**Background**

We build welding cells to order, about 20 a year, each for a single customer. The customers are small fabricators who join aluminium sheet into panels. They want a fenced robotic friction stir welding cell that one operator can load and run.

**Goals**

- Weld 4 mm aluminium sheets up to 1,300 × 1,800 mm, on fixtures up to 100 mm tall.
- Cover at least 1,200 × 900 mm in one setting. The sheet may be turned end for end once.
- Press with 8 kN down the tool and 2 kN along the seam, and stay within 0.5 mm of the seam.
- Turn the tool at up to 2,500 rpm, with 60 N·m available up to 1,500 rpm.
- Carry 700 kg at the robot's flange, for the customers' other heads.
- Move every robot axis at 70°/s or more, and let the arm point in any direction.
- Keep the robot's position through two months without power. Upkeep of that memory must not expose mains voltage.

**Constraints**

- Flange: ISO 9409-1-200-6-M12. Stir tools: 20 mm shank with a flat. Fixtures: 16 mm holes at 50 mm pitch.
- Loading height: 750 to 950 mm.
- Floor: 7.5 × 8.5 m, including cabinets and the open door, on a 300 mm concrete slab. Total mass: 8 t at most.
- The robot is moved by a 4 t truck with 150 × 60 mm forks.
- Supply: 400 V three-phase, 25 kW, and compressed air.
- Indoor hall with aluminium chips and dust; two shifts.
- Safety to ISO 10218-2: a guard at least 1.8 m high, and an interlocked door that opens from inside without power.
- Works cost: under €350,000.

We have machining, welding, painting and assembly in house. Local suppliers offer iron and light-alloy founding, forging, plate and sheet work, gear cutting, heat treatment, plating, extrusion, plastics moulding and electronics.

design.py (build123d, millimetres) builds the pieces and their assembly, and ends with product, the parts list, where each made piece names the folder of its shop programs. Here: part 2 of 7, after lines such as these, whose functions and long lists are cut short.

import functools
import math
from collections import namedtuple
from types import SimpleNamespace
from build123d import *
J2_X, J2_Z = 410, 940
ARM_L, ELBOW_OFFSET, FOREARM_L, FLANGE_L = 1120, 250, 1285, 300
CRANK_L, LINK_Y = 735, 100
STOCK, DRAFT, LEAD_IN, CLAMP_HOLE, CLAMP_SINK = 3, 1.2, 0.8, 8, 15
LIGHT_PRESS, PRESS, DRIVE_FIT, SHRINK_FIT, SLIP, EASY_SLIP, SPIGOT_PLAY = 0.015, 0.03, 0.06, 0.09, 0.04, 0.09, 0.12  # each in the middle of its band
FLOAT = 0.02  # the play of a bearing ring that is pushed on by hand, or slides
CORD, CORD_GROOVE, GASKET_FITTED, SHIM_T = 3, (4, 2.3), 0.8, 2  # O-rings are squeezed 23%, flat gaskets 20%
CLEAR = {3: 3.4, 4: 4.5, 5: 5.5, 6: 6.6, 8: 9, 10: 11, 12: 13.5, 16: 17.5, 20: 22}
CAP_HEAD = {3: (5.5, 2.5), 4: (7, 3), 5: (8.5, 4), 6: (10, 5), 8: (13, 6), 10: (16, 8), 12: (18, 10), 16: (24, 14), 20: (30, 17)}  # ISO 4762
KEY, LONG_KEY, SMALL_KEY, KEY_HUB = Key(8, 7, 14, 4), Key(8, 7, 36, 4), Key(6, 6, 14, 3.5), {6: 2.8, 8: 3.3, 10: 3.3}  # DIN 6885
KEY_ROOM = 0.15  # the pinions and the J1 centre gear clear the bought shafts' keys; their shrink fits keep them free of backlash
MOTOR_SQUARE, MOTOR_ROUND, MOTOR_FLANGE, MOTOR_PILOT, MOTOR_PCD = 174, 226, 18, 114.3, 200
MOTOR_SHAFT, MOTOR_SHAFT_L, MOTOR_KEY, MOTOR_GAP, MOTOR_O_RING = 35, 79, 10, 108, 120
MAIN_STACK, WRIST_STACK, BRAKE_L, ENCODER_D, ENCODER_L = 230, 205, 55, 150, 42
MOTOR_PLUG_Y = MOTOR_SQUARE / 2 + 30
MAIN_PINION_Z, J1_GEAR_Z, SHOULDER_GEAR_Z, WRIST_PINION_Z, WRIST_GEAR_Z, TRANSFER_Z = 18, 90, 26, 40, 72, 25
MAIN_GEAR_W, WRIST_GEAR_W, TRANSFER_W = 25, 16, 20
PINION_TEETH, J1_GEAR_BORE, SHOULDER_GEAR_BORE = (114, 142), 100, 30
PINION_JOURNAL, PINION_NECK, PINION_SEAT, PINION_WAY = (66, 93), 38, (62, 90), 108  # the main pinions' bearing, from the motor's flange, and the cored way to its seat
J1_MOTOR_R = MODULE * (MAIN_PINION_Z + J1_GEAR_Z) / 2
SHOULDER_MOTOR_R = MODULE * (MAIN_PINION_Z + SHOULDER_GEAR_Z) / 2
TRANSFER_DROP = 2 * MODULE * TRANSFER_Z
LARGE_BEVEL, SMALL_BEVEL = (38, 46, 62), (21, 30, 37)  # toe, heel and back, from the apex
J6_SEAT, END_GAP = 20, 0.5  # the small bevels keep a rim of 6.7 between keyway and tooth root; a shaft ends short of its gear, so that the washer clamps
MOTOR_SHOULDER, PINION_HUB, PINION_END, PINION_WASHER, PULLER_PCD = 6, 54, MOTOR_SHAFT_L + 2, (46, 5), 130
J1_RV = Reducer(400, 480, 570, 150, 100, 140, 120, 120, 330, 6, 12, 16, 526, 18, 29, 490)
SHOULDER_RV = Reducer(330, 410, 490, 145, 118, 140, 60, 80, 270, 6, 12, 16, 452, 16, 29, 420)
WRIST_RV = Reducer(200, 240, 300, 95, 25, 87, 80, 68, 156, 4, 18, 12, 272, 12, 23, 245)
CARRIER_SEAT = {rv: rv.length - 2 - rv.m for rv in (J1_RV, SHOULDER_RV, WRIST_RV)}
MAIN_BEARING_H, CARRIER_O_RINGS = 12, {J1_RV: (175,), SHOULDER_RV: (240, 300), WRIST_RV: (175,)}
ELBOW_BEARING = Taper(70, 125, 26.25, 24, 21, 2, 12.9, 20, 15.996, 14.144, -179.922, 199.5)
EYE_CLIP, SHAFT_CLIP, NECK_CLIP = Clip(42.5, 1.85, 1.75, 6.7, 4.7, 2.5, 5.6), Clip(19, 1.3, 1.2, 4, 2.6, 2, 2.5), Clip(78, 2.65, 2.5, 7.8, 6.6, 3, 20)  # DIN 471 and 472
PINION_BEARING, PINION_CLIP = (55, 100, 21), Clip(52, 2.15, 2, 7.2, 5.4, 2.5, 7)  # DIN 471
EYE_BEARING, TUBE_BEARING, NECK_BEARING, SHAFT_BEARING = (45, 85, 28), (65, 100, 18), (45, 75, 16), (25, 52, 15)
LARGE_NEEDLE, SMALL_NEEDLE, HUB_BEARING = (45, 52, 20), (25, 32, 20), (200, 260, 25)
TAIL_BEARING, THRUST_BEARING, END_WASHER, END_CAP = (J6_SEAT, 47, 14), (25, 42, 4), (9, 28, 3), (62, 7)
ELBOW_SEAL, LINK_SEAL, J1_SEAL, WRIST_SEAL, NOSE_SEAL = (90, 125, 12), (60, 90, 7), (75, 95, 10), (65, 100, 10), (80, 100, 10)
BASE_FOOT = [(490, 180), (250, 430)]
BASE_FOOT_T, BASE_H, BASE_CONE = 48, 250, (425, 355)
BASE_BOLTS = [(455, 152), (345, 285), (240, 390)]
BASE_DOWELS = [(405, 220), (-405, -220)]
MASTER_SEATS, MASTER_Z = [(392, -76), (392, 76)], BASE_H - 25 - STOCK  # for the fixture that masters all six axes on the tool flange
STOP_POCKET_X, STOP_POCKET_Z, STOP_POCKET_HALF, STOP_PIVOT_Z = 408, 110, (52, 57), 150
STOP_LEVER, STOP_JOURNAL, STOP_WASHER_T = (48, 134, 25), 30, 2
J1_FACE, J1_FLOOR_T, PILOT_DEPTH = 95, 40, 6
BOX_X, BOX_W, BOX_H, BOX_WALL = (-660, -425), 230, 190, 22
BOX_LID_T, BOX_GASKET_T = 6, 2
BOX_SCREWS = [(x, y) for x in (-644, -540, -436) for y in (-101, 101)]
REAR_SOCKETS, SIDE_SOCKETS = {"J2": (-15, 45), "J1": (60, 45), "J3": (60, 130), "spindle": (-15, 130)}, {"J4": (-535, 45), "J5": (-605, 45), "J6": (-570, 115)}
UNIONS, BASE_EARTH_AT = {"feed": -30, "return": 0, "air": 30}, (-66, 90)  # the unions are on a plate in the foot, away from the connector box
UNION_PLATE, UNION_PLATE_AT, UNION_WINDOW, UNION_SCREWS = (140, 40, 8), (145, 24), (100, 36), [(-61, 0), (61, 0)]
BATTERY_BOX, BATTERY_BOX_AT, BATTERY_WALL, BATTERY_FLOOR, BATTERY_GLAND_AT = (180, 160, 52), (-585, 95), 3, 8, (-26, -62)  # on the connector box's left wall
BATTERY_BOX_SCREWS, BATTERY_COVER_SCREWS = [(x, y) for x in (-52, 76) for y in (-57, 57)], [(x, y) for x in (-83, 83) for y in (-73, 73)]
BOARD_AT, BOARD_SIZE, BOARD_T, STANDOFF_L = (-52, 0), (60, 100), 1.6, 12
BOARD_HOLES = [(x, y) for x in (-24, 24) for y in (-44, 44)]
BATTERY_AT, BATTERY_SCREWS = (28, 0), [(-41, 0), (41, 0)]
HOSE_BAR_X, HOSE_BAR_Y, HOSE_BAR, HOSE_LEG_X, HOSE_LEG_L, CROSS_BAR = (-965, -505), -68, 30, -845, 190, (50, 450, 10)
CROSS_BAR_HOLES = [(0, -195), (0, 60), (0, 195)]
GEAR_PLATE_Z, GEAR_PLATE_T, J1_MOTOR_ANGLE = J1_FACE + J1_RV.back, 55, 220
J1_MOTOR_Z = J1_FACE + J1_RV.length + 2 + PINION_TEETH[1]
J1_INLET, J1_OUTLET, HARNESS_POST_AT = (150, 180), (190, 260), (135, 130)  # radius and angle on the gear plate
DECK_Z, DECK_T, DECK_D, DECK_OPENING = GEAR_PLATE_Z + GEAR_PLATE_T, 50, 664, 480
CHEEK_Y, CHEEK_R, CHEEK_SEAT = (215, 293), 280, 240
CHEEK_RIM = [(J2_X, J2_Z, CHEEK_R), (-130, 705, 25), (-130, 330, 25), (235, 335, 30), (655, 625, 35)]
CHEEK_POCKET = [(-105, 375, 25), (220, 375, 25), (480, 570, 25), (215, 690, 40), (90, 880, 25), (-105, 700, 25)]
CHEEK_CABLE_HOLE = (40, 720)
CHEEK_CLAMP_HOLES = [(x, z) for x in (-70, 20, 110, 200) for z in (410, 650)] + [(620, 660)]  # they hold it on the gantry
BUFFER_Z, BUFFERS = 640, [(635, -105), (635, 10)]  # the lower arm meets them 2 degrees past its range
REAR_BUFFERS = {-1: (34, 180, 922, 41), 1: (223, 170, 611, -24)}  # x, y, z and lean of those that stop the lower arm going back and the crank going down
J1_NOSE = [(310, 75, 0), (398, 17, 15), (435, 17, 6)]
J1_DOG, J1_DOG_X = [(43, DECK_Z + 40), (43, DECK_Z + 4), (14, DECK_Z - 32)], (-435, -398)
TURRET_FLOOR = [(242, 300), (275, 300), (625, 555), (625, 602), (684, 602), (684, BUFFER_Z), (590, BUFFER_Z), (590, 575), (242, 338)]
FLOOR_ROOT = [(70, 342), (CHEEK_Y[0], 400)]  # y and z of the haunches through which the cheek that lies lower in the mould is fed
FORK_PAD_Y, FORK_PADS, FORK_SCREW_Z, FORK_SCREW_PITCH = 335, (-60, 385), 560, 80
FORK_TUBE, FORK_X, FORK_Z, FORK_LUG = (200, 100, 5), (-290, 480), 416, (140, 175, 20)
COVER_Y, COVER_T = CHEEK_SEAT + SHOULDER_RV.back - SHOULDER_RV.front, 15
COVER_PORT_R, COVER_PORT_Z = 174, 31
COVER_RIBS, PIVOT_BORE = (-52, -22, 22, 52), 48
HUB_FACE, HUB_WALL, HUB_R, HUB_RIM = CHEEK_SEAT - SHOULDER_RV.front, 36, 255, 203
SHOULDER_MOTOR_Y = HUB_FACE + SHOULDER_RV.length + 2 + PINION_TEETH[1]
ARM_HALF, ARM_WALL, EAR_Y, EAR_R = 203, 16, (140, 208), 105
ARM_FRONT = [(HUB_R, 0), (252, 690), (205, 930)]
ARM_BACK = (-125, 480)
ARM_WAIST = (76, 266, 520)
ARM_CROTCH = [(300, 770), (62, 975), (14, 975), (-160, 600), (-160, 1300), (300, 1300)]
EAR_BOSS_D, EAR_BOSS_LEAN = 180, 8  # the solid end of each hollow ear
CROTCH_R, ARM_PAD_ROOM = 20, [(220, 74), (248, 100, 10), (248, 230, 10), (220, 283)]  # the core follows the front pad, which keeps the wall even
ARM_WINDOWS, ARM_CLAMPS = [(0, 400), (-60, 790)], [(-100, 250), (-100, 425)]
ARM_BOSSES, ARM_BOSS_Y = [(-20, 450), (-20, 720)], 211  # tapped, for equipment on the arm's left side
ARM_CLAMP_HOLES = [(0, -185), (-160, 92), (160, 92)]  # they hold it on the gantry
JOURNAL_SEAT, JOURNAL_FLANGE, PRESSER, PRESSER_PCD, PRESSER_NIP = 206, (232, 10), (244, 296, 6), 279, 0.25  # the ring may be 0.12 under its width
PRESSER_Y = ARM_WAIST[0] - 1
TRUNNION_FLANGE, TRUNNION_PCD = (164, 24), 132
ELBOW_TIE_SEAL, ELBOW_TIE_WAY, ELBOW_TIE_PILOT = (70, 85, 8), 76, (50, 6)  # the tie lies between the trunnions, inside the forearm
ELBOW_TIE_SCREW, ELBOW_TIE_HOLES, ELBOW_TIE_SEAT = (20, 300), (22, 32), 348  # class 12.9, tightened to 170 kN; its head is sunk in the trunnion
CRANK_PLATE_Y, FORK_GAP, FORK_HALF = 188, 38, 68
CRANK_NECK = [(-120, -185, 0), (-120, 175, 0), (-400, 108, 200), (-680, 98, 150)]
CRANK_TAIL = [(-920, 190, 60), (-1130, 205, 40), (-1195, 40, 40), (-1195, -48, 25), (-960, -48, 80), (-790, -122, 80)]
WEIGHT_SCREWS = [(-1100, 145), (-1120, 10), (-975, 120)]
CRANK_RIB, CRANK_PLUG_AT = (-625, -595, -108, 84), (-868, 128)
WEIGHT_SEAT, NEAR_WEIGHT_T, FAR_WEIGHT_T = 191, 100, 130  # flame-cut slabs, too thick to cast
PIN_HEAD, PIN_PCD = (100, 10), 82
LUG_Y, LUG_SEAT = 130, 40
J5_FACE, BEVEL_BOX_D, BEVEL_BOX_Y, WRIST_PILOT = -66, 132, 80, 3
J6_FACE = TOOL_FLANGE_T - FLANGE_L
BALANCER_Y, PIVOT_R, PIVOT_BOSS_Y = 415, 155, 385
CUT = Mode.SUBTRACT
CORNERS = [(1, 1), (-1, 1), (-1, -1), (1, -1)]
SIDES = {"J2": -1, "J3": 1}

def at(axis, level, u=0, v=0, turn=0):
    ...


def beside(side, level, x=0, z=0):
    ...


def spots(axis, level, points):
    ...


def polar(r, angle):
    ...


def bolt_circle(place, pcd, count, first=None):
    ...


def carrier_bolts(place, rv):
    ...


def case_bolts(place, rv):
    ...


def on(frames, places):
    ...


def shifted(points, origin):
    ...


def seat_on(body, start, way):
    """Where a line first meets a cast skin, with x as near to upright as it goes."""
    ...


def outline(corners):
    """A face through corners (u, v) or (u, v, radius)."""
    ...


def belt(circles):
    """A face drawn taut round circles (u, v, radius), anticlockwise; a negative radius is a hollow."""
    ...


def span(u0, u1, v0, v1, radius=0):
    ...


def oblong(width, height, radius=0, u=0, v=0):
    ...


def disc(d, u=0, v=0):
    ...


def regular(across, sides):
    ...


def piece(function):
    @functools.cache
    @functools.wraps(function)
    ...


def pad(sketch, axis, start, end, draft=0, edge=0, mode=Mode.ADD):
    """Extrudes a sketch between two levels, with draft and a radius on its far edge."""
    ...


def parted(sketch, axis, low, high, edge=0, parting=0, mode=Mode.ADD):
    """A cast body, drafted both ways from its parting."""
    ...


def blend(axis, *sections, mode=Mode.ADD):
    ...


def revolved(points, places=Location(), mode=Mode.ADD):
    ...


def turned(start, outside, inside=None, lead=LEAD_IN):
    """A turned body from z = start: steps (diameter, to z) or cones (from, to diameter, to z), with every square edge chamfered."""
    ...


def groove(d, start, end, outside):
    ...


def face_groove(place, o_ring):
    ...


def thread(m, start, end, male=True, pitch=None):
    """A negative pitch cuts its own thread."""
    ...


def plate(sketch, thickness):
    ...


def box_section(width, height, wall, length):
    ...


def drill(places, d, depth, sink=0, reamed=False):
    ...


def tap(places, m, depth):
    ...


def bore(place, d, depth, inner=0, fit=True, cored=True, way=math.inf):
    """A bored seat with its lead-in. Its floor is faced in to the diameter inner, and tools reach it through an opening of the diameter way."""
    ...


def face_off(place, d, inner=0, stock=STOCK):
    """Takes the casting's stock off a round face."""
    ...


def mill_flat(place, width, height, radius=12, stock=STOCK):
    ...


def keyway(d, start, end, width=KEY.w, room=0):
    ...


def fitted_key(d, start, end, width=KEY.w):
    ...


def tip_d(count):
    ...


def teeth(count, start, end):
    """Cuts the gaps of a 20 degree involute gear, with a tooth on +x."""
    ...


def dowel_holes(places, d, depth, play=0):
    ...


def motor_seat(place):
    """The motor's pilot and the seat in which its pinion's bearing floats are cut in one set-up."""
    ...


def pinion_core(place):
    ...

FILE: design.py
@piece
def make_taper_cone(size):
    """Inner ring, rollers and cage."""
    half = math.radians(size.angle - size.lean)
    slope, long = math.tan(math.radians(size.lean) - half), 0.68 * size.cone
    low, high, front = size.width - 0.87 * size.cone, size.width - 0.19 * size.cone, size.width - size.cone
    r_low, r_high = ((z - size.apex) * slope + 0.05 for z in (low, high))
    cage, flare = (size.bore + size.outside) / 4 + 0.2 * size.roller, 0.41 * size.cone * math.tan(math.radians(size.lean))
    small_rib, large_rib = 0.12 * size.roller, 0.35 * size.roller
    with BuildPart() as ring:
        with Locations((0, 0, (low + high) / 2)):
            Cone(cage - flare, cage + flare, 0.82 * size.cone)
            Cone(cage - flare - small_rib, cage + flare - small_rib, 0.82 * size.cone, mode=CUT)
        with Locations(*[Rot(0, 0, 360 * k / size.rollers) * Pos(0, 0, size.apex) * Rot(0, size.lean, 0) * Pos(0, 0, size.reach) for k in range(size.rollers)]):
            Cone((size.reach - long / 2) * math.tan(half), (size.reach + long / 2) * math.tan(half), long)
        with BuildSketch(Plane.XZ):
            Polygon((size.bore / 2, front), (r_low + small_rib, front), (r_low + small_rib, low), (r_low, low), (r_high, high),
                    (r_high + large_rib, high), (r_high + large_rib, size.width), (size.bore / 2, size.width), align=None)
        revolve(axis=Axis.Z)
        fillet(ring.edges().filter_by(GeomType.CIRCLE).group_by(Axis.Z)[-1].sort_by(SortBy.RADIUS)[0], size.corner)
    return ring.part


@piece
def make_seal(size):
    """The air side lies on z = 0."""
    d, outside, width = size
    case = [(0.93, 0), (1, 0.1), (1, 0.9), (0.93, 1), (0.76, 1), (0.72, 0.95), (0.72, 0.28)]
    lip = [(0.3, 0.28), (0.25, 0.42), (0.3, 0.56), (0.3, 0.76), (0.36, 0.8), (0.36, 0.88), (0.3, 0.95), (0.23, 0.95), (0, 0.72), (0.205, 0.28), (0.22, 0)]
    with BuildPart() as seal:
        with BuildSketch(Plane.XZ):
            with BuildLine():
                Polyline(*[((d + a * (outside - d)) / 2, b * width) for a, b in case], *[(d / 2 + a * width, b * width) for a, b in lip], close=True)
            make_face()
            with Locations((d / 2 + 0.34 * width, 0.66 * width)):
                Circle(0.07 * width)
        revolve(axis=Axis.Z)
    return seal.part


@piece
def make_buffer(d):
    with BuildPart() as buffer:
        turned(-22, [(12, 0), (d, 25)], lead=0)
        thread(12, -22, 0)
    return buffer.part


# Servo motors: the flange's face on z = 0, the shaft up

@piece
def make_motor_stator(stack):
    with BuildPart() as stator:
        pad(oblong(MOTOR_SQUARE, MOTOR_SQUARE) & disc(MOTOR_ROUND), "Z", -MOTOR_FLANGE, 0)
        pad(disc(MOTOR_PILOT - SLIP), "Z", 0, 5)
        pad(regular(MOTOR_SQUARE - 2, 8), "Z", -stack, -MOTOR_FLANGE)
        pad(oblong(50, 50, 6, 0, 35 - stack), "Y", 0, MOTOR_SQUARE / 2 + 8)
        revolved([(0, -22), (36, -22), (36, -18), (44, -18), (44, -6), (32, -6), (26, 0), (0, 0)], at("+Y", MOTOR_PLUG_Y, 0, 35 - stack))  # keyed socket and plug
        revolved([(0, -stack), (MOTOR_GAP + 1, -stack), (MOTOR_GAP + 1, -22), (40.1, -22), (40.1, 5), (0, 5)], mode=CUT)
        drill(bolt_circle(at("+Z", 0), MOTOR_PCD, 4), CLEAR[12], MOTOR_FLANGE)
        face_groove(at("+Z", 0), MOTOR_O_RING)
    return stator.part


@piece
def make_motor_rotor(stack):
    with BuildPart() as rotor:
        turned(-stack - BRAKE_L - 15, [(30, 6 - stack), (MOTOR_GAP, -24), (40, MOTOR_SHOULDER), (MOTOR_SHAFT + LIGHT_PRESS, MOTOR_SHAFT_L)])
        fitted_key(MOTOR_SHAFT, 14, MOTOR_SHAFT_L - 5, MOTOR_KEY)
        tap([at("+Z", MOTOR_SHAFT_L)], 8, 20)
    return rotor.part


@piece
def make_motor_brake():
    with BuildPart() as brake:
        pad(regular(MOTOR_SQUARE, 8), "Z", -BRAKE_L, 0)
        chamfer(brake.faces().filter_by(Axis.Z).edges(), 3)
        Hole(30.1 / 2)
    return brake.part


@piece
def make_motor_encoder():
    with BuildPart() as encoder:
        turned(-ENCODER_L, [(ENCODER_D - 12, ENCODER_D, 8 - ENCODER_L), (ENCODER_D, 0)], [(110, 4 - ENCODER_L), (0, -18), (31, 0)], lead=0)
        pad(oblong(44, 60, 6), "Z", -ENCODER_L - 10, 6 - ENCODER_L)
    return encoder.part


# Cycloidal reducers: the carrier's output face on z = 0, the input side up

def reducer_posts(rv, play=0):
    reach, half = rv.spread * (rv.per_post - 1) / 2, rv.m + play
    with BuildSketch() as posts:
        for post in (0, 120, 240):
            SlotArc(Edge.make_three_point_arc(*(polar(rv.pcd / 2, post + turn) for turn in (-reach, 0, reach))), 2 * half)
    return posts.sketch


def reducer_cranks(rv):
    return bolt_circle(Location(), 2 * rv.crank_r, 3)


@piece
def make_reducer_case(rv):
    gap, seat = (8 if rv.m > 12 else 5), rv.carrier + 2 * MAIN_BEARING_H
    with BuildPart() as case:
        turned(gap, [(rv.body - SPIGOT_PLAY, rv.front), (rv.flange, rv.back), (rv.body - SPIGOT_PLAY, rv.length)],
               [(rv.carrier + 1, 0.12 * rv.length), (seat, 0.28 * rv.length), (rv.carrier + 10, 0.62 * rv.length), (seat, 0.78 * rv.length), (rv.carrier + 2, rv.length)])
        drill(case_bolts(at("+Z", rv.back), rv), CLEAR[rv.m], rv.back - rv.front)
        face_groove(at("+Z", rv.back), rv.o_ring)
    return case.part


@piece
def make_reducer_carrier(rv):
    with BuildPart() as carrier:
        turned(0, [(rv.carrier - SPIGOT_PLAY, rv.length - 2)], [(rv.sun + 0.4, rv.length - 2)])
        pad(disc(rv.body) - reducer_posts(rv), "Z", 0.28 * rv.length, 0.62 * rv.length, mode=CUT)
        planet = 2 * rv.crank_r - rv.sun + 2
        revolved([(0, 8), (rv.carrier / 10 + 0.4, 8), (rv.carrier / 10 + 0.4, rv.length - 17), (planet, rv.length - 17), (planet, rv.length), (0, rv.length)], reducer_cranks(rv), CUT)
        if rv is J1_RV:
            tap(carrier_bolts(at("-Z", 0), rv), rv.m, 32)
        else:
            head = CAP_HEAD[rv.m][0] + 2
            revolved([(0, 0), (CLEAR[rv.m], 0), (CLEAR[rv.m], CARRIER_SEAT[rv]), (head, CARRIER_SEAT[rv]), (head, rv.length), (0, rv.length)], carrier_bolts(Location(), rv), CUT)
        if rv is SHOULDER_RV:
            pad(disc(END_CAP[0]), "Z", 0, END_CAP[1] + 1, mode=CUT)
        for size in CARRIER_O_RINGS[rv]:
            face_groove(at("-Z", 0), size)
    return carrier.part


@piece
def make_end_cap():
    d, width = END_CAP
    with BuildPart() as cap:
        turned(0, [(d, width)], [(0, 2), (d - 5, width)], lead=0.5)
    return cap.part


@piece
def make_cycloid_disc(rv):
    lobes = [polar(rv.carrier / 2 + 1.5 + 2.5 * (-1) ** k, 180 * k / rv.lobes) for k in range(2 * rv.lobes)]
    with BuildPart() as cycloid:
        pad(Face(Wire([Edge.make_spline([Vector(*point) for point in lobes], periodic=True)])), "Z", 0, 0.14 * rv.length)
        extrude(reducer_posts(rv, 3), rv.length, mode=CUT)
        Hole(rv.sun / 2 + 4)
        with Locations(*reducer_cranks(rv)):
            Hole(rv.carrier / 16 + 0.2)
    return cycloid.part


@piece
def make_reducer_crank(rv):
    with BuildPart() as crank:
        turned(8, [(rv.carrier / 10, 0.29 * rv.length), (rv.carrier / 8, 0.61 * rv.length), (rv.carrier / 10, rv.length - 16), (2 * rv.crank_r - rv.sun - 1, rv.length - 3)], lead=0)
    return crank.part


@piece
def make_main_bearing(rv):
    with BuildPart() as bearing:
        turned(0, [(rv.carrier + 2 * MAIN_BEARING_H - 0.2, 0.16 * rv.length)], [(rv.carrier + 0.2, 0.16 * rv.length)], lead=0)
    return bearing.part


def input_collar(rv):
    """The steps of an input shaft up to the end of the collar that keeps it in the carrier."""
    return [(rv.sun, 0.28 * rv.length + 0.1), (rv.sun + 6, 0.62 * rv.length - 0.1)]


@piece
def make_j1_input():
    top = J1_RV.length + 3
    with BuildPart() as shaft:
        turned(6, [*input_collar(J1_RV), (J1_RV.sun, top), (J1_GEAR_BORE + DRIVE_FIT, top + MAIN_GEAR_W)], [(80, top + MAIN_GEAR_W)])
        fitted_key(J1_GEAR_BORE, top + 2, top + MAIN_GEAR_W - 2)
    return shaft.part


@piece
def make_shoulder_input():
    top = SHOULDER_RV.length + 3
    with BuildPart() as shaft:
        turned(END_CAP[1] + 3, [*input_collar(SHOULDER_RV), (SHOULDER_RV.sun, top), (SHOULDER_GEAR_BORE + PRESS, top + MAIN_GEAR_W)])
        fitted_key(SHOULDER_GEAR_BORE, top + 2, top + MAIN_GEAR_W - 2)
    return shaft.part


@piece
def make_j4_input():
    with BuildPart() as sleeve:
        turned(6, [*input_collar(WRIST_RV), (WRIST_RV.sun, WRIST_RV.length)], [(52, 45), (TUBE_BEARING[0] + LIGHT_PRESS + SLIP, WRIST_RV.length)])
        keyway(TUBE_BEARING[0], 50, WRIST_RV.length)
    return sleeve.part


@piece
def make_j5_input():
    toe, back = J5_FACE + LARGE_BEVEL[0], J5_FACE + LARGE_BEVEL[2]
    with BuildPart() as shaft:
        turned(toe + END_GAP, [(25 + LIGHT_PRESS, back), (34, 6), *input_collar(WRIST_RV), (WRIST_RV.sun, WRIST_RV.length - 2)])
        fitted_key(25, toe + 2, back - 2)
        tap([at("-Z", toe + END_GAP)], 8, 16)
    return shaft.part


@piece
def make_j6_input():
    toe, back = (-J6_FACE - TRANSFER_DROP - SMALL_BEVEL[k] for k in (0, 2))
    with BuildPart() as shaft:
        turned(6, [*input_collar(WRIST_RV), (WRIST_RV.sun, WRIST_RV.length - 2), (32, back), (J6_SEAT + LIGHT_PRESS, toe - END_GAP)])
        fitted_key(J6_SEAT, back + 1, toe - 1, SMALL_KEY.w)
        tap([at("+Z", toe - END_GAP)], 8, 16)
    return shaft.part


@piece
def make_bevel(size, d, key=KEY):
    toe, heel, back = size
    with BuildPart() as gear:
        revolved([(d - LIGHT_PRESS, toe), (2 * toe - 0.8, toe), (2 * heel - 0.8, heel), (2 * heel - 10, heel + 5), (2 * heel - 14, back), (d + 2 * LEAD_IN, back), (d - LIGHT_PRESS, back - LEAD_IN)])
        keyway(d, toe, back, key.w)
    return gear.part


# Base

@functools.cache
def base_body():
    (x0, y0), (x1, y1) = BASE_FOOT
    foot = [(x0, -y0), (x0, y0), (x1, y1), (-x1, y1), (-x0, y0), (-x0, -y0), (-x1, -y1), (x1, -y1)]
    with BuildPart() as body:
        pad(outline([(*corner, 30) for corner in foot]), "Z", -STOCK, BASE_FOOT_T + 2, DRAFT, 6)
        blend("Z", *((z, outline([(*polar(r, 15 + 30 * k), 40) for k in range(12)])) for z, r in zip((BASE_FOOT_T, BASE_H), BASE_CONE)))
        for angle in (45, 75, 105, 135, 225, 255, 285, 315):
            blend("Z", (BASE_FOOT_T, Rot(0, 0, angle) * span(340, 436, -13, 13, 6)), (BASE_H - 8, Rot(0, 0, angle) * span(330, 366, -8, 8, 6)))
        blend("Z", (BASE_FOOT_T, span(330, 480, -112, 112, 15)), (BASE_H - 25, span(330, 425, -100, 100, 15)))
        blend("Z", *((z, span(STOP_POCKET_X - (z - STOP_POCKET_Z) * math.tan(math.radians(DRAFT)), 500, -half, half, 1.5))
                     for z, half in zip((STOP_POCKET_Z, BASE_H), STOP_POCKET_HALF)), mode=CUT)
        pad(span(BOX_X[0], -330, -BOX_W / 2, BOX_W / 2, 15), "Z", -STOCK, BOX_H + STOCK, DRAFT)
    return body.part


def box_opening():
    return span(BOX_X[0] + BOX_WALL + 4, BOX_X[1] - BOX_WALL, BOX_WALL + 4 - BOX_W / 2, BOX_W / 2 - BOX_WALL - 4, 15)


def box_lid_outline():
    return span(BOX_X[0] + 4, BOX_X[1], 3 - BOX_W / 2, BOX_W / 2 - 3, 10)


def on_box_wall(points):
    return [Pos(BOX_X[0], 0, -STOCK) * Rot(0, DRAFT, 0) * place for place in spots("-X", 0, points)]


def on_right_wall(half, points):
    return [Pos(0, -half, -STOCK) * Rot(-DRAFT, 0, 0) * place for place in spots("-Y", 0, points)]


def base_sockets():
    return dict(zip(REAR_SOCKETS | SIDE_SOCKETS, on_box_wall(REAR_SOCKETS.values()) + on_right_wall(BOX_W / 2, SIDE_SOCKETS.values())))


def union_seat():
    return on_right_wall(BASE_FOOT[1][1], [UNION_PLATE_AT])[0]


def base_unions():
    return {hose: union_seat() * Pos(x, 0, UNION_PLATE[2]) for hose, x in UNIONS.items()}


def battery_box_seat():
    return Pos(0, BOX_W / 2, -STOCK) * Rot(DRAFT, 0, 0) * at("+Y", 0, *BATTERY_BOX_AT)


def stop_pivot():
    return Pos(STOP_POCKET_X, 0, STOP_POCKET_Z) * Rot(0, -DRAFT, 0) * at("+X", 0, 0, STOP_PIVOT_Z - STOP_POCKET_Z)


def stop_swing():
    """How far the J1 stop lever leans before it lies on the rim of its pocket."""
    rim, (low, high) = BASE_H - 25, STOP_POCKET_HALF
    half = low + (high - low) * (rim - STOP_POCKET_Z) / (BASE_H - STOP_POCKET_Z)
    return round(math.degrees(math.atan2(half, rim - STOP_PIVOT_Z) - math.asin(STOP_LEVER[0] / 2 / math.hypot(half, rim - STOP_PIVOT_Z))), 1)


@functools.cache
def base_room():
    floor, rim = J1_FACE - J1_FLOOR_T - STOCK, J1_FACE + PILOT_DEPTH
    with BuildPart() as room:
        revolved([(0, -40), (750, -40), (730, floor - 10), (710, floor), (0, floor)])
        revolved([(0, rim), (430, rim), (450, floor + 30), (690, floor + 30), (716, floor + 45), (620, BASE_H), (610, BASE_H + 40), (0, BASE_H + 40)])
        pad(box_opening(), "Z", 12, BOX_H + 40)
        pad(span(-70, 70, -30, 46, 10), "X", -480, -330)
        pad(span(-88, 88, 12, BOX_H - BOX_WALL, 15), "X", -480, -375)
        blend("Z", (-40, span(300, 440, -92, 92, 15)), (STOP_POCKET_Z - 25, span(300, 420, -85, 85, 15)))
        blend("Z", (STOP_POCKET_Z - 30, span(300, 376, -84, 84, 15)), (BASE_H - 45, span(300, 366, -78, 78, 15)))
        pad(oblong(UNION_WINDOW[0], 180, 10, UNION_PLATE_AT[0], 60 - BASE_FOOT[1][1]), "Z", -40, UNION_WINDOW[1], DRAFT)
    return room.part


@piece
def make_base():
    bolts = [(x * sx, y * sy) for x, y in BASE_BOLTS for sx, sy in CORNERS]
    with BuildPart() as base:
        add(base_body())
        add(base_room(), mode=CUT)
        mill_flat(at("-Z", 0, -85), 1170, 880)
        face_off(at("-Z", J1_FACE - J1_FLOOR_T), J1_RV.pcd + 36, J1_RV.pcd - 36)
        bore(at("+Z", J1_FACE + PILOT_DEPTH), J1_RV.carrier, PILOT_DEPTH, J1_SEAL[0])
        bore(at("+Z", J1_FACE), J1_SEAL[0], J1_FLOOR_T + 4, J1_SEAL[0])
        mill_flat(at("+Z", BOX_H, sum(BOX_X) / 2), BOX_X[1] - BOX_X[0] + 10, BOX_W + 20)
        face_off(spots("+Z", BASE_FOOT_T, bolts), 38)
        drill(spots("+Z", BASE_FOOT_T, bolts), CLEAR[20], BASE_FOOT_T + 1)
        drill(carrier_bolts(at("+Z", J1_FACE), J1_RV), CLEAR[16], J1_FLOOR_T + 1)
        tap(spots("+Z", BOX_H, BOX_SCREWS), 6, 14)
        tap(list(base_sockets().values()), 32, 30)
        tap(on(union_seat(), spots("+Z", 0, UNION_SCREWS)) + on(battery_box_seat(), spots("+Z", 0, BATTERY_BOX_SCREWS)), 6, 14)
        drill([battery_box_seat() * Pos(*BATTERY_GLAND_AT)], 18, 28)
        tap(on_box_wall([BASE_EARTH_AT]), 8, 17)
        dowel_holes(spots("-Z", 0, BASE_DOWELS), 20, BASE_FOOT_T + 4, SLIP)
        dowel_holes([stop_pivot()], 25, 40)
        for x, y in MASTER_SEATS:
            mill_flat(at("+Z", MASTER_Z, x, y), 50, 40)
        dowel_holes(spots("+Z", MASTER_Z, shifted(MASTER_SEATS, (-11, 0))), 10, 14)
        tap(spots("+Z", MASTER_Z, shifted(MASTER_SEATS, (11, 0))), 10, 18)
    return base.part


@piece
def make_union_plate():
    """It comes out of the foot with its hoses on it, so they are pushed on, checked and released in the open."""
    width, height, thickness = UNION_PLATE
    with BuildPart() as cover:
        plate(oblong(width, height, 5), thickness)
        drill(spots("+Z", thickness, UNION_SCREWS), CLEAR[6], thickness + 1)
        tap([at("+Z", thickness, x) for x in UNIONS.values()], 14, thickness + 4)
    return cover.part


@piece
def make_stop_lever():
    """The turret's dog swings it over, so J1 stops just past 180 degrees either way. It bends in a crash, and is then changed."""
    width, length, thickness = STOP_LEVER
    half = [(width / 2 + 8, -32, 24), (width / 2 + 8, 20, 30), (width / 2, 45, 30), (width / 2, 95, 20), (10, length, 6)]
    with BuildPart() as lever:
        plate(outline(half + [(-x, y, r) for x, y, r in half[::-1]]) - disc(STOP_JOURNAL + 0.3), thickness)
    return lever.part


@piece
def make_stop_washer():
    """Its friction keeps the stop lever where it was left."""
    with BuildPart() as washer:
        plate(disc(56) - disc(STOP_JOURNAL + 0.3), STOP_WASHER_T)
    return washer.part


@piece
def make_stop_pin():
    head = GASKET_FITTED * STOP_WASHER_T + STOP_LEVER[2]
    with BuildPart() as pin:
        turned(-32, [(25.04, 0), (STOP_JOURNAL, head), (44, head + 6)])
    return pin.part


@piece
def make_cable_tube():
    with BuildPart() as tube:
        turned(58, [(J1_SEAL[0] + DRIVE_FIT, J1_FACE), (78, 270), (J1_SEAL[0], 298)], [(64, 298)], lead=2)
    return tube.part


@piece
def make_box_lid():
    with BuildPart() as lid:
        plate(box_lid_outline(), BOX_LID_T)
        drill(spots("+Z", BOX_LID_T, BOX_SCREWS), CLEAR[6], BOX_LID_T + 1)
    return lid.part


@piece
def make_lid_gasket():
    with BuildPart() as gasket:
        plate(box_lid_outline() - box_opening(), BOX_GASKET_T)
        drill(spots("+Z", BOX_GASKET_T, BOX_SCREWS), CLEAR[6], BOX_GASKET_T + 1)
    return gasket.part


@piece
def make_battery_box():
    """It holds nothing above 6 V, so the cells are changed with the controller on and the connector box shut"""
    width, height, depth = BATTERY_BOX
    with BuildPart() as box:
        pad(oblong(width, height, 6), "Z", 0, depth)
        pad(oblong(width - 2 * BATTERY_WALL, height - 2 * BATTERY_WALL, 3), "Z", BATTERY_WALL, depth, mode=CUT)
        pad(span(-82, 76, -50, 50, 4), "Z", BATTERY_WALL, BATTERY_FLOOR)  # mounting plate
        for corner in BATTERY_COVER_SCREWS:
            pad(oblong(12, 12, 5, *corner), "Z", BATTERY_WALL, depth)
        tap(spots("+Z", depth, BATTERY_COVER_SCREWS), 4, 10)
        tap(spots("+Z", BATTERY_FLOOR, shifted(BOARD_HOLES, BOARD_AT) + shifted(BATTERY_SCREWS, BATTERY_AT)), 3, 5.5)
        drill(spots("+Z", BATTERY_WALL, BATTERY_BOX_SCREWS), CLEAR[6], BATTERY_WALL + 1)
        gland(at("-Z", 0, *BATTERY_GLAND_AT), 7, BATTERY_WALL + 1)
    return box.part


@piece
def make_battery_cover():
    with BuildPart() as cover:
        pad(oblong(*BATTERY_BOX[:2], 6), "Z", 0, BATTERY_WALL, edge=2)
        drill(spots("+Z", BATTERY_WALL, BATTERY_COVER_SCREWS), CLEAR[4], BATTERY_WALL + 1)
    return cover.part


@piece
def make_battery_board():
    """It stays plugged in when the cover comes off, and its capacitor feeds the encoders while the cells are out"""
    with BuildPart() as board:
        plate(oblong(*BOARD_SIZE), BOARD_T)
        with Locations(*BOARD_HOLES):
            Hole(3.2 / 2)
    return board.part


@piece
def make_standoff():
    with BuildPart() as standoff:
        pad(regular(5.5, 6), "Z", 0, STANDOFF_L)
        pad(disc(3), "Z", -5, 0)
        thread(3, -5, 0)
        tap([at("+Z", STANDOFF_L)], 3, 7)
    return standoff.part


@piece
def make_battery_pack():
    with BuildPart() as pack:
        pad(oblong(92, 16, 4), "Z", 0, 3)
        pad(oblong(72, 140, 4), "Z", 0, 19)
        for y in (-51, -17, 17, 51):
            pad(disc(33, y, 20), "X", -30.5, 30.5)  # IEC LR20
        drill(spots("+Z", 3, BATTERY_SCREWS), CLEAR[3], 4)
    return pack.part


@piece
def make_connector():
    with BuildPart() as connector:
        turned(-26, [(32, 0), (42, 8), (36, 30), (46, 62), (36, 100), (36, 24, 108), (24, 135)], lead=1)
        thread(32, -26, 0)
    return connector.part


@piece
def make_tube(width, height, wall, length):
    with BuildPart() as tube:
        box_section(width, height, wall, length)
    return tube.part


@piece
def make_cross_bar():
    with BuildPart() as bar:
        plate(oblong(*CROSS_BAR[:2], 8), CROSS_BAR[2])
        tap(spots("+Z", CROSS_BAR[2], CROSS_BAR_HOLES), 8, CROSS_BAR[2] + 4)
    return bar.part


# J1 drive and turret

@functools.cache
def gear_plate_body():
    with BuildPart() as body:
        pad(disc(J1_RV.flange + 4), "Z", -STOCK, GEAR_PLATE_T + STOCK, DRAFT)
        pad(disc(DECK_OPENING - 10), "Z", GEAR_PLATE_T + STOCK, GEAR_PLATE_T, 30, mode=CUT)
        pad(oblong(MOTOR_SQUARE + 2, MOTOR_SQUARE + 2, 22, J1_MOTOR_R) & disc(DECK_OPENING - 18), "Z", GEAR_PLATE_T - 5, J1_MOTOR_Z - GEAR_PLATE_Z + STOCK, DRAFT)
    return body.part


@functools.cache
def gear_plate_room():
    with BuildPart() as room:
        pad(disc(456), "Z", -30, 42, DRAFT, 8)
        pinion_core(at("+Z", J1_MOTOR_Z - GEAR_PLATE_Z, J1_MOTOR_R))
    return room.part


def on_gear_plate(spot):
    return at("+Z", GEAR_PLATE_T, *polar(*spot), spot[1])


@piece
def make_gear_plate():
    seat = at("+Z", J1_MOTOR_Z - GEAR_PLATE_Z, J1_MOTOR_R)
    with BuildPart() as cover:
        add(gear_plate_body())
        add(gear_plate_room(), mode=CUT)
        face_off(at("-Z", 0), J1_RV.flange + 10, J1_RV.body - 30)
        bore(at("-Z", 0), J1_RV.body, 11, 456)
        bore(at("-Z", 42), J1_SEAL[1], J1_SEAL[2], 80)
        bore(at("-Z", 42 + J1_SEAL[2]), 80, 4, 80, fit=False)
        face_off(at("+Z", GEAR_PLATE_T), J1_RV.flange + 10, DECK_OPENING - 16)
        face_off(seat, MOTOR_ROUND + 10, 90)
        motor_seat(seat)
        drill(case_bolts(at("+Z", GEAR_PLATE_T), J1_RV), CLEAR[16], GEAR_PLATE_T + 1)
        dowel_holes(bolt_circle(at("+Z", GEAR_PLATE_T), J1_RV.case_pcd, 2, -J1_MOTOR_ANGLE), 16, 26)
        tap([on_gear_plate(J1_INLET), on_gear_plate(J1_OUTLET)], 10, 17)
        tap([on_gear_plate(HARNESS_POST_AT)], 12, 17)
    return cover.part


@piece
def make_grease_nipple():
    with BuildPart() as nipple:
        turned(-7, [(10, 0), (5, 11), (6.5, 16)], lead=0)
        pad(regular(11, 6), "Z", 0, 5)
        thread(10, -7, 0)
    return nipple.part


@piece
def make_gear(count, width, d, key=KEY.w, room=0):
    with BuildPart() as gear:
        turned(0, [(tip_d(count), width)], [(d, width)])
        teeth(count, 0, width)
        if key:
            keyway(d, 0, width, key, room)
    return gear.part


@piece
def make_main_pinion():
    """It runs in a bearing of its own, 52 from the mesh, which takes the tooth force off the motor's shaft."""
    (start, end), (shoulder, neck) = PINION_TEETH, PINION_JOURNAL
    journal, _, width = PINION_BEARING
    with BuildPart() as pinion:
        turned(8, [(66, shoulder), (journal + LIGHT_PRESS, neck), (tip_d(MAIN_PINION_Z), end)], [(MOTOR_SHAFT, MOTOR_SHAFT_L), (CLEAR[8], end - 9), (15, end)])
        groove(PINION_NECK, neck, start, journal)
        groove(PINION_CLIP.groove, shoulder + width, shoulder + width + PINION_CLIP.width, journal)
        teeth(MAIN_PINION_Z, start, end)
        keyway(MOTOR_SHAFT, 8, MOTOR_SHAFT_L - 4, MOTOR_KEY, KEY_ROOM)
    return pinion.part


def stop_lug(side):
    x, _, z, lean = REAR_BUFFERS[side]
    return Pos(x, z) * Rot(0, 0, -lean) * span(-30, 30, -45, 0, 5)


def rear_buffer_seats():
    return [Pos(x, side * y, z) * Rot(0, lean, 0) for side, (x, y, z, lean) in REAR_BUFFERS.items()]

@functools.cache
def turret_body():
    inner, outer = CHEEK_Y
    with BuildPart() as body:
        pad(disc(DECK_D), "Z", DECK_Z - STOCK, DECK_Z + DECK_T, edge=8)
        pad(outline(J1_NOSE + [(x, -y, r) for x, y, r in J1_NOSE[::-1]]), "Z", J1_DOG[1][1], J1_DOG[0][1])
        pad(span(J1_DOG_X[1], 20 - DECK_D / 2, -J1_DOG[0][0], J1_DOG[0][0]), "Z", J1_DOG[1][1], J1_DOG[0][1])
        pad(outline(J1_DOG + [(-y, z) for y, z in J1_DOG[::-1]]), "X", *J1_DOG_X)
        for side in SIDES.values():
            pad(stop_lug(side), "Y", side * (REAR_BUFFERS[side][1] - 30), side * (outer - 20))
        pad(outline([(*corner, 8) for corner in TURRET_FLOOR]), "Y", -inner - 20, inner + 20)
        for side in SIDES.values():
            pad(outline([(side * y, z) for y, z in (*FLOOR_ROOT, (inner, FLOOR_ROOT[0][1]))]), "X", TURRET_FLOOR[0][0], DECK_D / 2 - 2)
            pad(belt(CHEEK_RIM), "Y", side * inner, side * outer, DRAFT, 10)
            for x in FORK_PADS:
                pad(oblong(160, 150, 30, x, FORK_SCREW_Z - 30), "Y", side * (outer - 12), side * (FORK_PAD_Y + STOCK), 5)
    return body.part


@functools.cache
def turret_room():
    with BuildPart() as room:
        pad(disc(DECK_OPENING) & span(-300, 300, 2 - CHEEK_Y[0], CHEEK_Y[0] - 2), "Z", DECK_Z - 20, DECK_Z + DECK_T + 20)
        for side in SIDES.values():
            pad(outline(CHEEK_POCKET), "Y", side * CHEEK_Y[0], side * (CHEEK_Y[1] - 26), DRAFT, 10)
            pad(stop_lug(side), "Y", side * (CHEEK_Y[0] - 1), side * CHEEK_Y[1], mode=CUT)
            pad(disc(70, *CHEEK_CABLE_HOLE), "Y", side * (CHEEK_Y[0] + 10), side * (CHEEK_Y[1] + 30), DRAFT)
    return room.part


def fork_screws(side, level):
    return [beside(side, level, x + step * FORK_SCREW_PITCH / 2, FORK_SCREW_Z) for x in FORK_PADS for step in (-1, 1)]


@piece
def make_turret():
    with BuildPart() as turret:
        add(turret_body())
        add(turret_room(), mode=CUT)
        face_off(at("-Z", DECK_Z), DECK_D + 6, 2 * CHEEK_Y[0] - 10)
        tap(case_bolts(at("-Z", DECK_Z), J1_RV), 16, DECK_T + 5)
        dowel_holes(bolt_circle(at("-Z", DECK_Z), J1_RV.case_pcd, 2, 0), 16, 20, SLIP)
        for side in SIDES.values():
            seat = beside(side, CHEEK_SEAT, J2_X, J2_Z)
            bore(beside(side, CHEEK_Y[1], J2_X, J2_Z), SHOULDER_RV.flange + 6, CHEEK_Y[1] - CHEEK_SEAT, SHOULDER_RV.body, fit=False)
            bore(seat, SHOULDER_RV.body, CHEEK_SEAT - CHEEK_Y[0] + 1, SHOULDER_RV.body)
            tap(case_bolts(seat, SHOULDER_RV), 16, 30)
            for x in FORK_PADS:
                mill_flat(beside(side, FORK_PAD_Y, x, FORK_SCREW_Z - 30), 160, 150)
            tap(fork_screws(side, FORK_PAD_Y), 16, 30)
            drill([beside(side, CHEEK_Y[1], *hole) for hole in CHEEK_CLAMP_HOLES], CLAMP_HOLE, CHEEK_Y[1] - CHEEK_Y[0] + 1)
        tap(spots("+Z", BUFFER_Z, BUFFERS) + rear_buffer_seats(), 12, 26)
    return turret.part


@piece
def make_fork_lug():
    width, height, thickness = FORK_LUG
    with BuildPart() as lug:
        plate(span(-width / 2, width / 2, 0, height, 15), thickness)
        drill(spots("+Z", thickness, [(step * FORK_SCREW_PITCH / 2, FORK_SCREW_Z - FORK_Z) for step in (-1, 1)]), CLEAR[16], thickness + 1)
    return lug.part


# Shoulder

@functools.cache
def shoulder_cover_body():
    with BuildPart() as body:
        revolved([(0, -STOCK), (SHOULDER_RV.flange, -STOCK), (SHOULDER_RV.flange - 2, COVER_T + STOCK), (420, COVER_T + STOCK), (396, 31), (300, 31), (290, 26), (220, 26), (190, 60), (0, 60)])
        for angle in COVER_RIBS:
            pad(Rot(0, 0, angle) * span(85, 192, -9, 9, 8), "Z", 22, 42, 8)
        pad(oblong(MOTOR_SQUARE + 8, MOTOR_SQUARE + 8, 24, -SHOULDER_MOTOR_R), "Z", 20, SHOULDER_MOTOR_Y - COVER_Y + STOCK, DRAFT)
        for side in (-1, 1):
            pad(belt([(0, side * PIVOT_R, 42), (-5, side * 85, 24)]), "Z", 20, PIVOT_BOSS_Y - COVER_Y - 4, DRAFT, 6)
            pad(disc(68, 0, side * PIVOT_R), "Z", 100, PIVOT_BOSS_Y - COVER_Y + STOCK, DRAFT)
    return body.part


@functools.cache
def shoulder_cover_room():
    flange, chamber = SHOULDER_MOTOR_Y - COVER_Y, oblong(140, 140, 25, -SHOULDER_MOTOR_R)
    with BuildPart() as room:
        pad(disc(380), "Z", -30, 10, DRAFT, 4)
        pad(disc(88), "Z", 0, 40, DRAFT, 4)
        pad(chamber, "Z", 0, flange - PINION_SEAT[1] + 1, DRAFT, 10)
        parted(chamber, "Z", flange - PINION_SEAT[0], flange - 38, 10, flange - 50)  # the web between the two chambers carries the pinion's bearing
        pinion_core(at("+Z", flange, -SHOULDER_MOTOR_R))
        for side in (-1, 1):
            pad(disc(42, 0, side * PIVOT_R), "Z", 0, PIVOT_BOSS_Y - COVER_Y - 72, DRAFT, 8)
            pad(disc(42, 0, side * PIVOT_R), "Z", PIVOT_BOSS_Y - COVER_Y - 57, PIVOT_BOSS_Y - COVER_Y + 35, DRAFT)
    return room.part


@piece
def make_shoulder_cover():
    seat = at("+Z", SHOULDER_MOTOR_Y - COVER_Y, -SHOULDER_MOTOR_R)
    pivots = spots("+Z", PIVOT_BOSS_Y - COVER_Y, [(0, -PIVOT_R), (0, PIVOT_R)])
    with BuildPart() as cover:
        add(shoulder_cover_body())
        add(shoulder_cover_room(), mode=CUT)
        face_off(at("-Z", 0), SHOULDER_RV.flange + 6, 370)
        bore(at("-Z", 0), SHOULDER_RV.body, 6, 378)
        face_off(at("+Z", COVER_T), SHOULDER_RV.flange + 6, SHOULDER_RV.case_pcd - 28)
        face_off(seat, MOTOR_ROUND + 10, 90)
        motor_seat(seat)
        face_off(pivots, 72, 30)
        bore(pivots, PIVOT_BORE, 60)
        drill(case_bolts(at("+Z", COVER_T), SHOULDER_RV), CLEAR[16], COVER_T + 1)
        tap([at("+Z", COVER_PORT_Z, side * COVER_PORT_R) for side in (-1, 1)], 10, 25)
    return cover.part


def arm_side(inset=0):
    (knee_x, knee_z), (brow_x, brow_z) = ARM_FRONT[1:]
    circles = [(0, 0, HUB_R), (knee_x - 60, knee_z, 60), (brow_x - 60, brow_z - 18, 60), (0, ARM_L, EAR_R), (ARM_BACK[0] - 500, ARM_BACK[1], -500)]
    return belt([(x, z, r - inset) for x, z, r in circles])


def arm_waist(inset=0):
    """The room that the crank's hub takes out of the lower arm's left side."""
    y, hub, blend_r = ARM_WAIST
    return [(0, y - inset), (2 * (hub + inset / 2), y - inset), (2 * (blend_r + inset / 2), ARM_HALF - inset + 2), (2 * (blend_r + inset / 2), 260), (0, 260)]


def arm_scoop(inset=0):
    """The trough in the lower arm's front that the forearm folds into."""
    blend("Z", (560 - 3 * inset, oblong(200, 60 + 2 * inset, 25 + inset, 358)), (1010, oblong(300, 170 + 2 * inset, 45 + inset, 235 - inset)), mode=CUT)


def arm_crotch():
    return outline([(*corner, CROTCH_R) for corner in ARM_CROTCH])


def hub_recess(side):
    rim = HUB_FACE + PILOT_DEPTH
    revolved([(0, rim), (SHOULDER_RV.body + 12, rim), (SHOULDER_RV.body + 20, 260), (0, 260)], beside(side, 0), CUT)


@functools.cache
def lower_arm_body():
    with BuildPart() as body:
        parted(arm_side(), "Y", -ARM_HALF, ARM_HALF, 14)
        revolved(arm_waist(), at("+Y", 0), CUT)
        pad(disc(PRESSER[1] + 2), "Y", PRESSER_Y, PRESSER_Y + STOCK, DRAFT)
        hub_recess(-1)
        for side in (-1, 1):
            pad(disc(TRUNNION_FLANGE[0] + 6, 0, ARM_L), "Y", side * 190, side * (EAR_Y[1] + STOCK), 5)
            pad(outline([(205, 560, 15), (-20, 930, 15), (-85, 930, 15), (-85, 560, 15)]), "Y", side * (ARM_HALF + 1), side * (ARM_HALF - 5), 30, mode=CUT)
        clamp_y, clamp_z = ARM_CLAMPS[1]
        pad(oblong(24, 60, 3, ARM_BACK[0], clamp_z), "Y", 0, clamp_y - 30, DRAFT)  # a flat seat in the hollow back
        for boss in ARM_BOSSES:
            pad(disc(40, *boss), "Y", 150, ARM_BOSS_Y, 3, 3)
        parted(outline([(230, 60), (272, 100, 10), (272, 220, 10), (230, 300)]), "Y", -150, 55, parting=0)
    return body.part


@functools.cache
def lower_arm_room():
    """The core runs up inside both ears as far as their bosses"""
    with BuildPart() as room:
        parted(arm_side(ARM_WALL + 1), "Y", ARM_WALL + 2 - ARM_HALF, ARM_HALF - ARM_WALL - 2, 10)
        revolved(arm_waist(ARM_WALL), at("+Y", 0), CUT)
        revolved([(0, HUB_FACE - HUB_WALL), (480, HUB_FACE - HUB_WALL), (492, 260), (0, 260)], beside(-1, 0), CUT)
        pad(Face(arm_crotch().outer_wire().offset_2d(ARM_WALL)), "Y", -EAR_Y[0] - ARM_WALL - 2, EAR_Y[0] + ARM_WALL + 2, mode=CUT)
        pad(Pos(0, ARM_L) * Rot(0, 0, EAR_BOSS_LEAN) * (disc(EAR_BOSS_D) + span(-HUB_R, HUB_R, -EAR_BOSS_D / 4, EAR_R)), "Y", -250, 250, mode=CUT)
        parted(outline(ARM_PAD_ROOM), "Y", -134, 39)
        arm_scoop(ARM_WALL)
        pad(disc(HUB_BEARING[1] + 36), "Y", ARM_WAIST[0], ARM_WAIST[0] - HUB_BEARING[2] - 8, mode=CUT)
        pad(disc(HUB_BEARING[1] - 14), "Y", 0, ARM_WAIST[0], DRAFT)
        pad(disc(HUB_BEARING[1] - 2 * STOCK), "Y", ARM_WAIST[0] - HUB_BEARING[2] + STOCK, ARM_WAIST[0] + 40, DRAFT)
        pad(disc(200), "Y", 0, -HUB_FACE - 40, DRAFT)
        for window in ARM_WINDOWS:
            pad(oblong(110, 130, 40, *window), "X", -200, -15)
    return room.part


@functools.cache
def lower_arm_fork():
    with BuildPart() as gap:
        pad(arm_crotch(), "Y", -EAR_Y[0], EAR_Y[0])
        blend("Z", (560, oblong(200, 60, 25, 358)), (1010, oblong(300, 170, 45, 235)))
        pad(oblong(150, 80, 15, -48, 160), "X", 262, 320)
    return gap.part


def arm_clamp_seats():
    return [seat_on(lower_arm_body(), (-2 * HUB_R, y, z), (1, 0, 0)) for y, z in ARM_CLAMPS]


@piece
def make_lower_arm():
    with BuildPart() as arm:
        add(lower_arm_body())
        add(lower_arm_room(), mode=CUT)
        add(lower_arm_fork(), mode=CUT)
        bore(beside(-1, HUB_FACE + PILOT_DEPTH), SHOULDER_RV.carrier, PILOT_DEPTH, 194)
        tap(carrier_bolts(beside(-1, HUB_FACE), SHOULDER_RV), 16, HUB_WALL + 5)
        face_off(beside(1, PRESSER_Y - PRESSER_NIP), PRESSER[1] + 4, HUB_BEARING[1] - 10)
        bore(beside(1, PRESSER_Y - PRESSER_NIP), HUB_BEARING[1] + SLIP, HUB_BEARING[2] - PRESSER_NIP, HUB_BEARING[1] - 20)
        tap(bolt_circle(beside(1, PRESSER_Y - PRESSER_NIP), PRESSER_PCD, 12), 6, 13)
        tap(arm_clamp_seats(), 12, 34)
        tap(spots("+Y", ARM_BOSS_Y, ARM_BOSSES), 10, 15)
        drill(spots("-Y", -HUB_FACE - PILOT_DEPTH, ARM_CLAMP_HOLES) + spots("+Y", ARM_WAIST[0], ARM_CLAMP_HOLES), CLAMP_HOLE, HUB_WALL + PILOT_DEPTH + 1)
        for side in (-1, 1):
            ear = beside(side, EAR_Y[1], 0, ARM_L)
            face_off(ear, TRUNNION_FLANGE[0] + 10, 76)
            bore(ear, ELBOW_SEAL[0], EAR_Y[1] - EAR_Y[0] + 1, ELBOW_SEAL[0])
            tap(bolt_circle(ear, TRUNNION_PCD, 6), 16, 73)
    return arm.part


@piece
def make_trunnion():
    """Carries one elbow bearing inside the ear, and a balancer's rod eye outside it."""
    tip = LUG_Y - LUG_SEAT - ELBOW_TIE_PILOT[1]
    shoulder = LUG_Y - LUG_SEAT + ELBOW_BEARING[2] + SHIM_T
    seat = BALANCER_Y - EYE_BEARING[2] / 2
    clip = seat + EYE_BEARING[2]
    with BuildPart() as trunnion:
        turned(tip,
               [(ELBOW_TIE_PILOT[0] - SLIP, LUG_Y - LUG_SEAT), (ELBOW_BEARING[0] - FLOAT, shoulder), (ELBOW_SEAL[0] - EASY_SLIP, EAR_Y[1]), (TRUNNION_FLANGE[0], EAR_Y[1] + TRUNNION_FLANGE[1]),
                (90, 70, 270), (70, PIVOT_BOSS_Y), (56, seat), (EYE_BEARING[0] + PRESS, clip + 7)],
               [(0, ELBOW_TIE_SEAT), (ELBOW_TIE_HOLES[1], clip + 7)])
        drill([at("-Z", tip), at("+Z", ELBOW_TIE_SEAT)], ELBOW_TIE_HOLES[0], (ELBOW_TIE_SEAT - tip) / 2 + 2, sink=ELBOW_TIE_HOLES[0] + 0.6)
        groove(EYE_CLIP.groove, clip, clip + EYE_CLIP.width, EYE_BEARING[0])
        drill(bolt_circle(at("+Z", EAR_Y[1] + TRUNNION_FLANGE[1]), TRUNNION_PCD, 6), CLEAR[16], TRUNNION_FLANGE[1] + 1)
        tap(bolt_circle(at("+Z", EAR_Y[1] + TRUNNION_FLANGE[1]), TRUNNION_PCD, 2, 0), 12, TRUNNION_FLANGE[1] + 4)  # for jacking screws
    return trunnion.part


@piece
def make_elbow_tie():
    """It makes one axle of the two trunnions, so the balancers' pull can't spread the ears and take the preload off the elbow's bearings"""
    d, end, (pilot, nose) = ELBOW_TIE_SEAL[0], LUG_Y - LUG_SEAT, ELBOW_TIE_PILOT
    floor = end - nose - 1
    with BuildPart() as tie:
        turned(-end, [(d - 4, d, nose - end), (d, end - nose), (d, d - 4, end)], [(pilot, -floor), (0, floor), (pilot, end)])
        tap([at("-Z", -floor), at("+Z", floor)], ELBOW_TIE_SCREW[0], 42)
    return tie.part


# Crank, counterweights and link

@functools.cache
def crank_body():
    inner = LINK_Y + FORK_GAP
    with BuildPart() as body:
        parted(disc(2 * HUB_R - 14), "Y", HUB_FACE - HUB_WALL, HUB_RIM, 8, inner)
        pad(outline(CRANK_NECK + CRANK_TAIL + [(-500, -132, 200)]), "Y", inner, CRANK_PLATE_Y, DRAFT, 6)
        pad(outline([(-655, -118, 25), (-655, 80, 40), *((x + 4, z - math.copysign(5, z), r) for x, z, r in CRANK_TAIL)]), "Y", inner, LINK_Y - FORK_HALF - STOCK, DRAFT)
        pad(outline([(-940, 75, 20), (-940, 175, 20), (-1120, 188, 25), (-1178, 35, 25), (-1178, -32, 15), (-1040, -32, 20)]), "Y", CRANK_PLATE_Y - 5, WEIGHT_SEAT + STOCK, 5)
        pad(span(*CRANK_RIB, 12), "Y", CRANK_PLATE_Y - 2, CRANK_PLATE_Y + 6, 20)
        hub_recess(1)
    return body.part


@functools.cache
def crank_room():
    with BuildPart() as room:
        pad(outline([(-600, -80), (-800, -80, 40), (-900, -20, 60), (-1240, 10), (-1240, 260), (-600, 260)]), "Y", LINK_Y - FORK_GAP, LINK_Y + FORK_GAP + 0.5)
        parted(disc(200), "Y", 50, HUB_FACE + 40, parting=LINK_Y + FORK_GAP)
    return room.part


def pin_seats(cheek):
    """The two bores of a fork for a link pin, and the threads for the pin's head."""
    for side in (-1, 1):
        bore(at("+Y" if side > 0 else "-Y", LINK_Y + side * FORK_HALF, -CRANK_L), LINK_SEAL[0], cheek + 1, LINK_SEAL[0])
    tap(bolt_circle(at("+Y", LINK_Y + FORK_HALF, -CRANK_L), PIN_PCD, 4), 8, 18)


@piece
def make_crank():
    far = LINK_Y - FORK_HALF
    with BuildPart() as crank:
        add(crank_body())
        add(crank_room(), mode=CUT)
        bore(beside(1, HUB_FACE + PILOT_DEPTH), SHOULDER_RV.carrier, PILOT_DEPTH, 198)
        bore(beside(1, HUB_FACE), JOURNAL_FLANGE[0] + 1, JOURNAL_FLANGE[1], 198, fit=False)
        bore(beside(1, HUB_FACE - JOURNAL_FLANGE[1]), JOURNAL_SEAT, HUB_WALL - JOURNAL_FLANGE[1] + 1, JOURNAL_SEAT)
        tap(carrier_bolts(beside(1, HUB_FACE), SHOULDER_RV), 16, HUB_WALL + 5)
        mill_flat(at("+Y", WEIGHT_SEAT, -1060, 78), 250, 230)
        mill_flat(at("-Y", far, -925, 42), 550, 330)
        bore(at("+Y", CRANK_PLATE_Y, -CRANK_L), 150, CRANK_PLATE_Y - LINK_Y - FORK_HALF, LINK_SEAL[0], fit=False)
        pin_seats(FORK_HALF - FORK_GAP)
        tap(spots("+Y", WEIGHT_SEAT, WEIGHT_SCREWS), 20, 59)
        tap(spots("-Y", far, WEIGHT_SCREWS), 20, 46)
        tap([at("+Y", CRANK_PLATE_Y, *CRANK_PLUG_AT)], 20, 34)  # for a lifting eye
    return crank.part


@piece
def make_crank_journal():
    """Runs in the lower arm's hub bearing, so that both shoulder reducers share the pull of link and balancers."""
    start, seat, end = PRESSER_Y - HUB_BEARING[2] - 2, HUB_FACE - JOURNAL_FLANGE[1], HUB_FACE - 0.4
    with BuildPart() as journal:
        turned(start, [(HUB_BEARING[0] - FLOAT, PRESSER_Y + 0.5), (JOURNAL_SEAT + SHRINK_FIT, seat), (JOURNAL_FLANGE[0], end)], [(160, end)])
    return journal.part


@piece
def make_presser():
    """It clamps the two halves of the hub bearing's outer ring."""
    inside, outside, thickness = PRESSER
    with BuildPart() as presser:
        plate(disc(outside) - disc(inside), thickness)
        drill(bolt_circle(at("+Z", thickness), PRESSER_PCD, 12), CLEAR[6], thickness + 1, sink=13.5)
    return presser.part
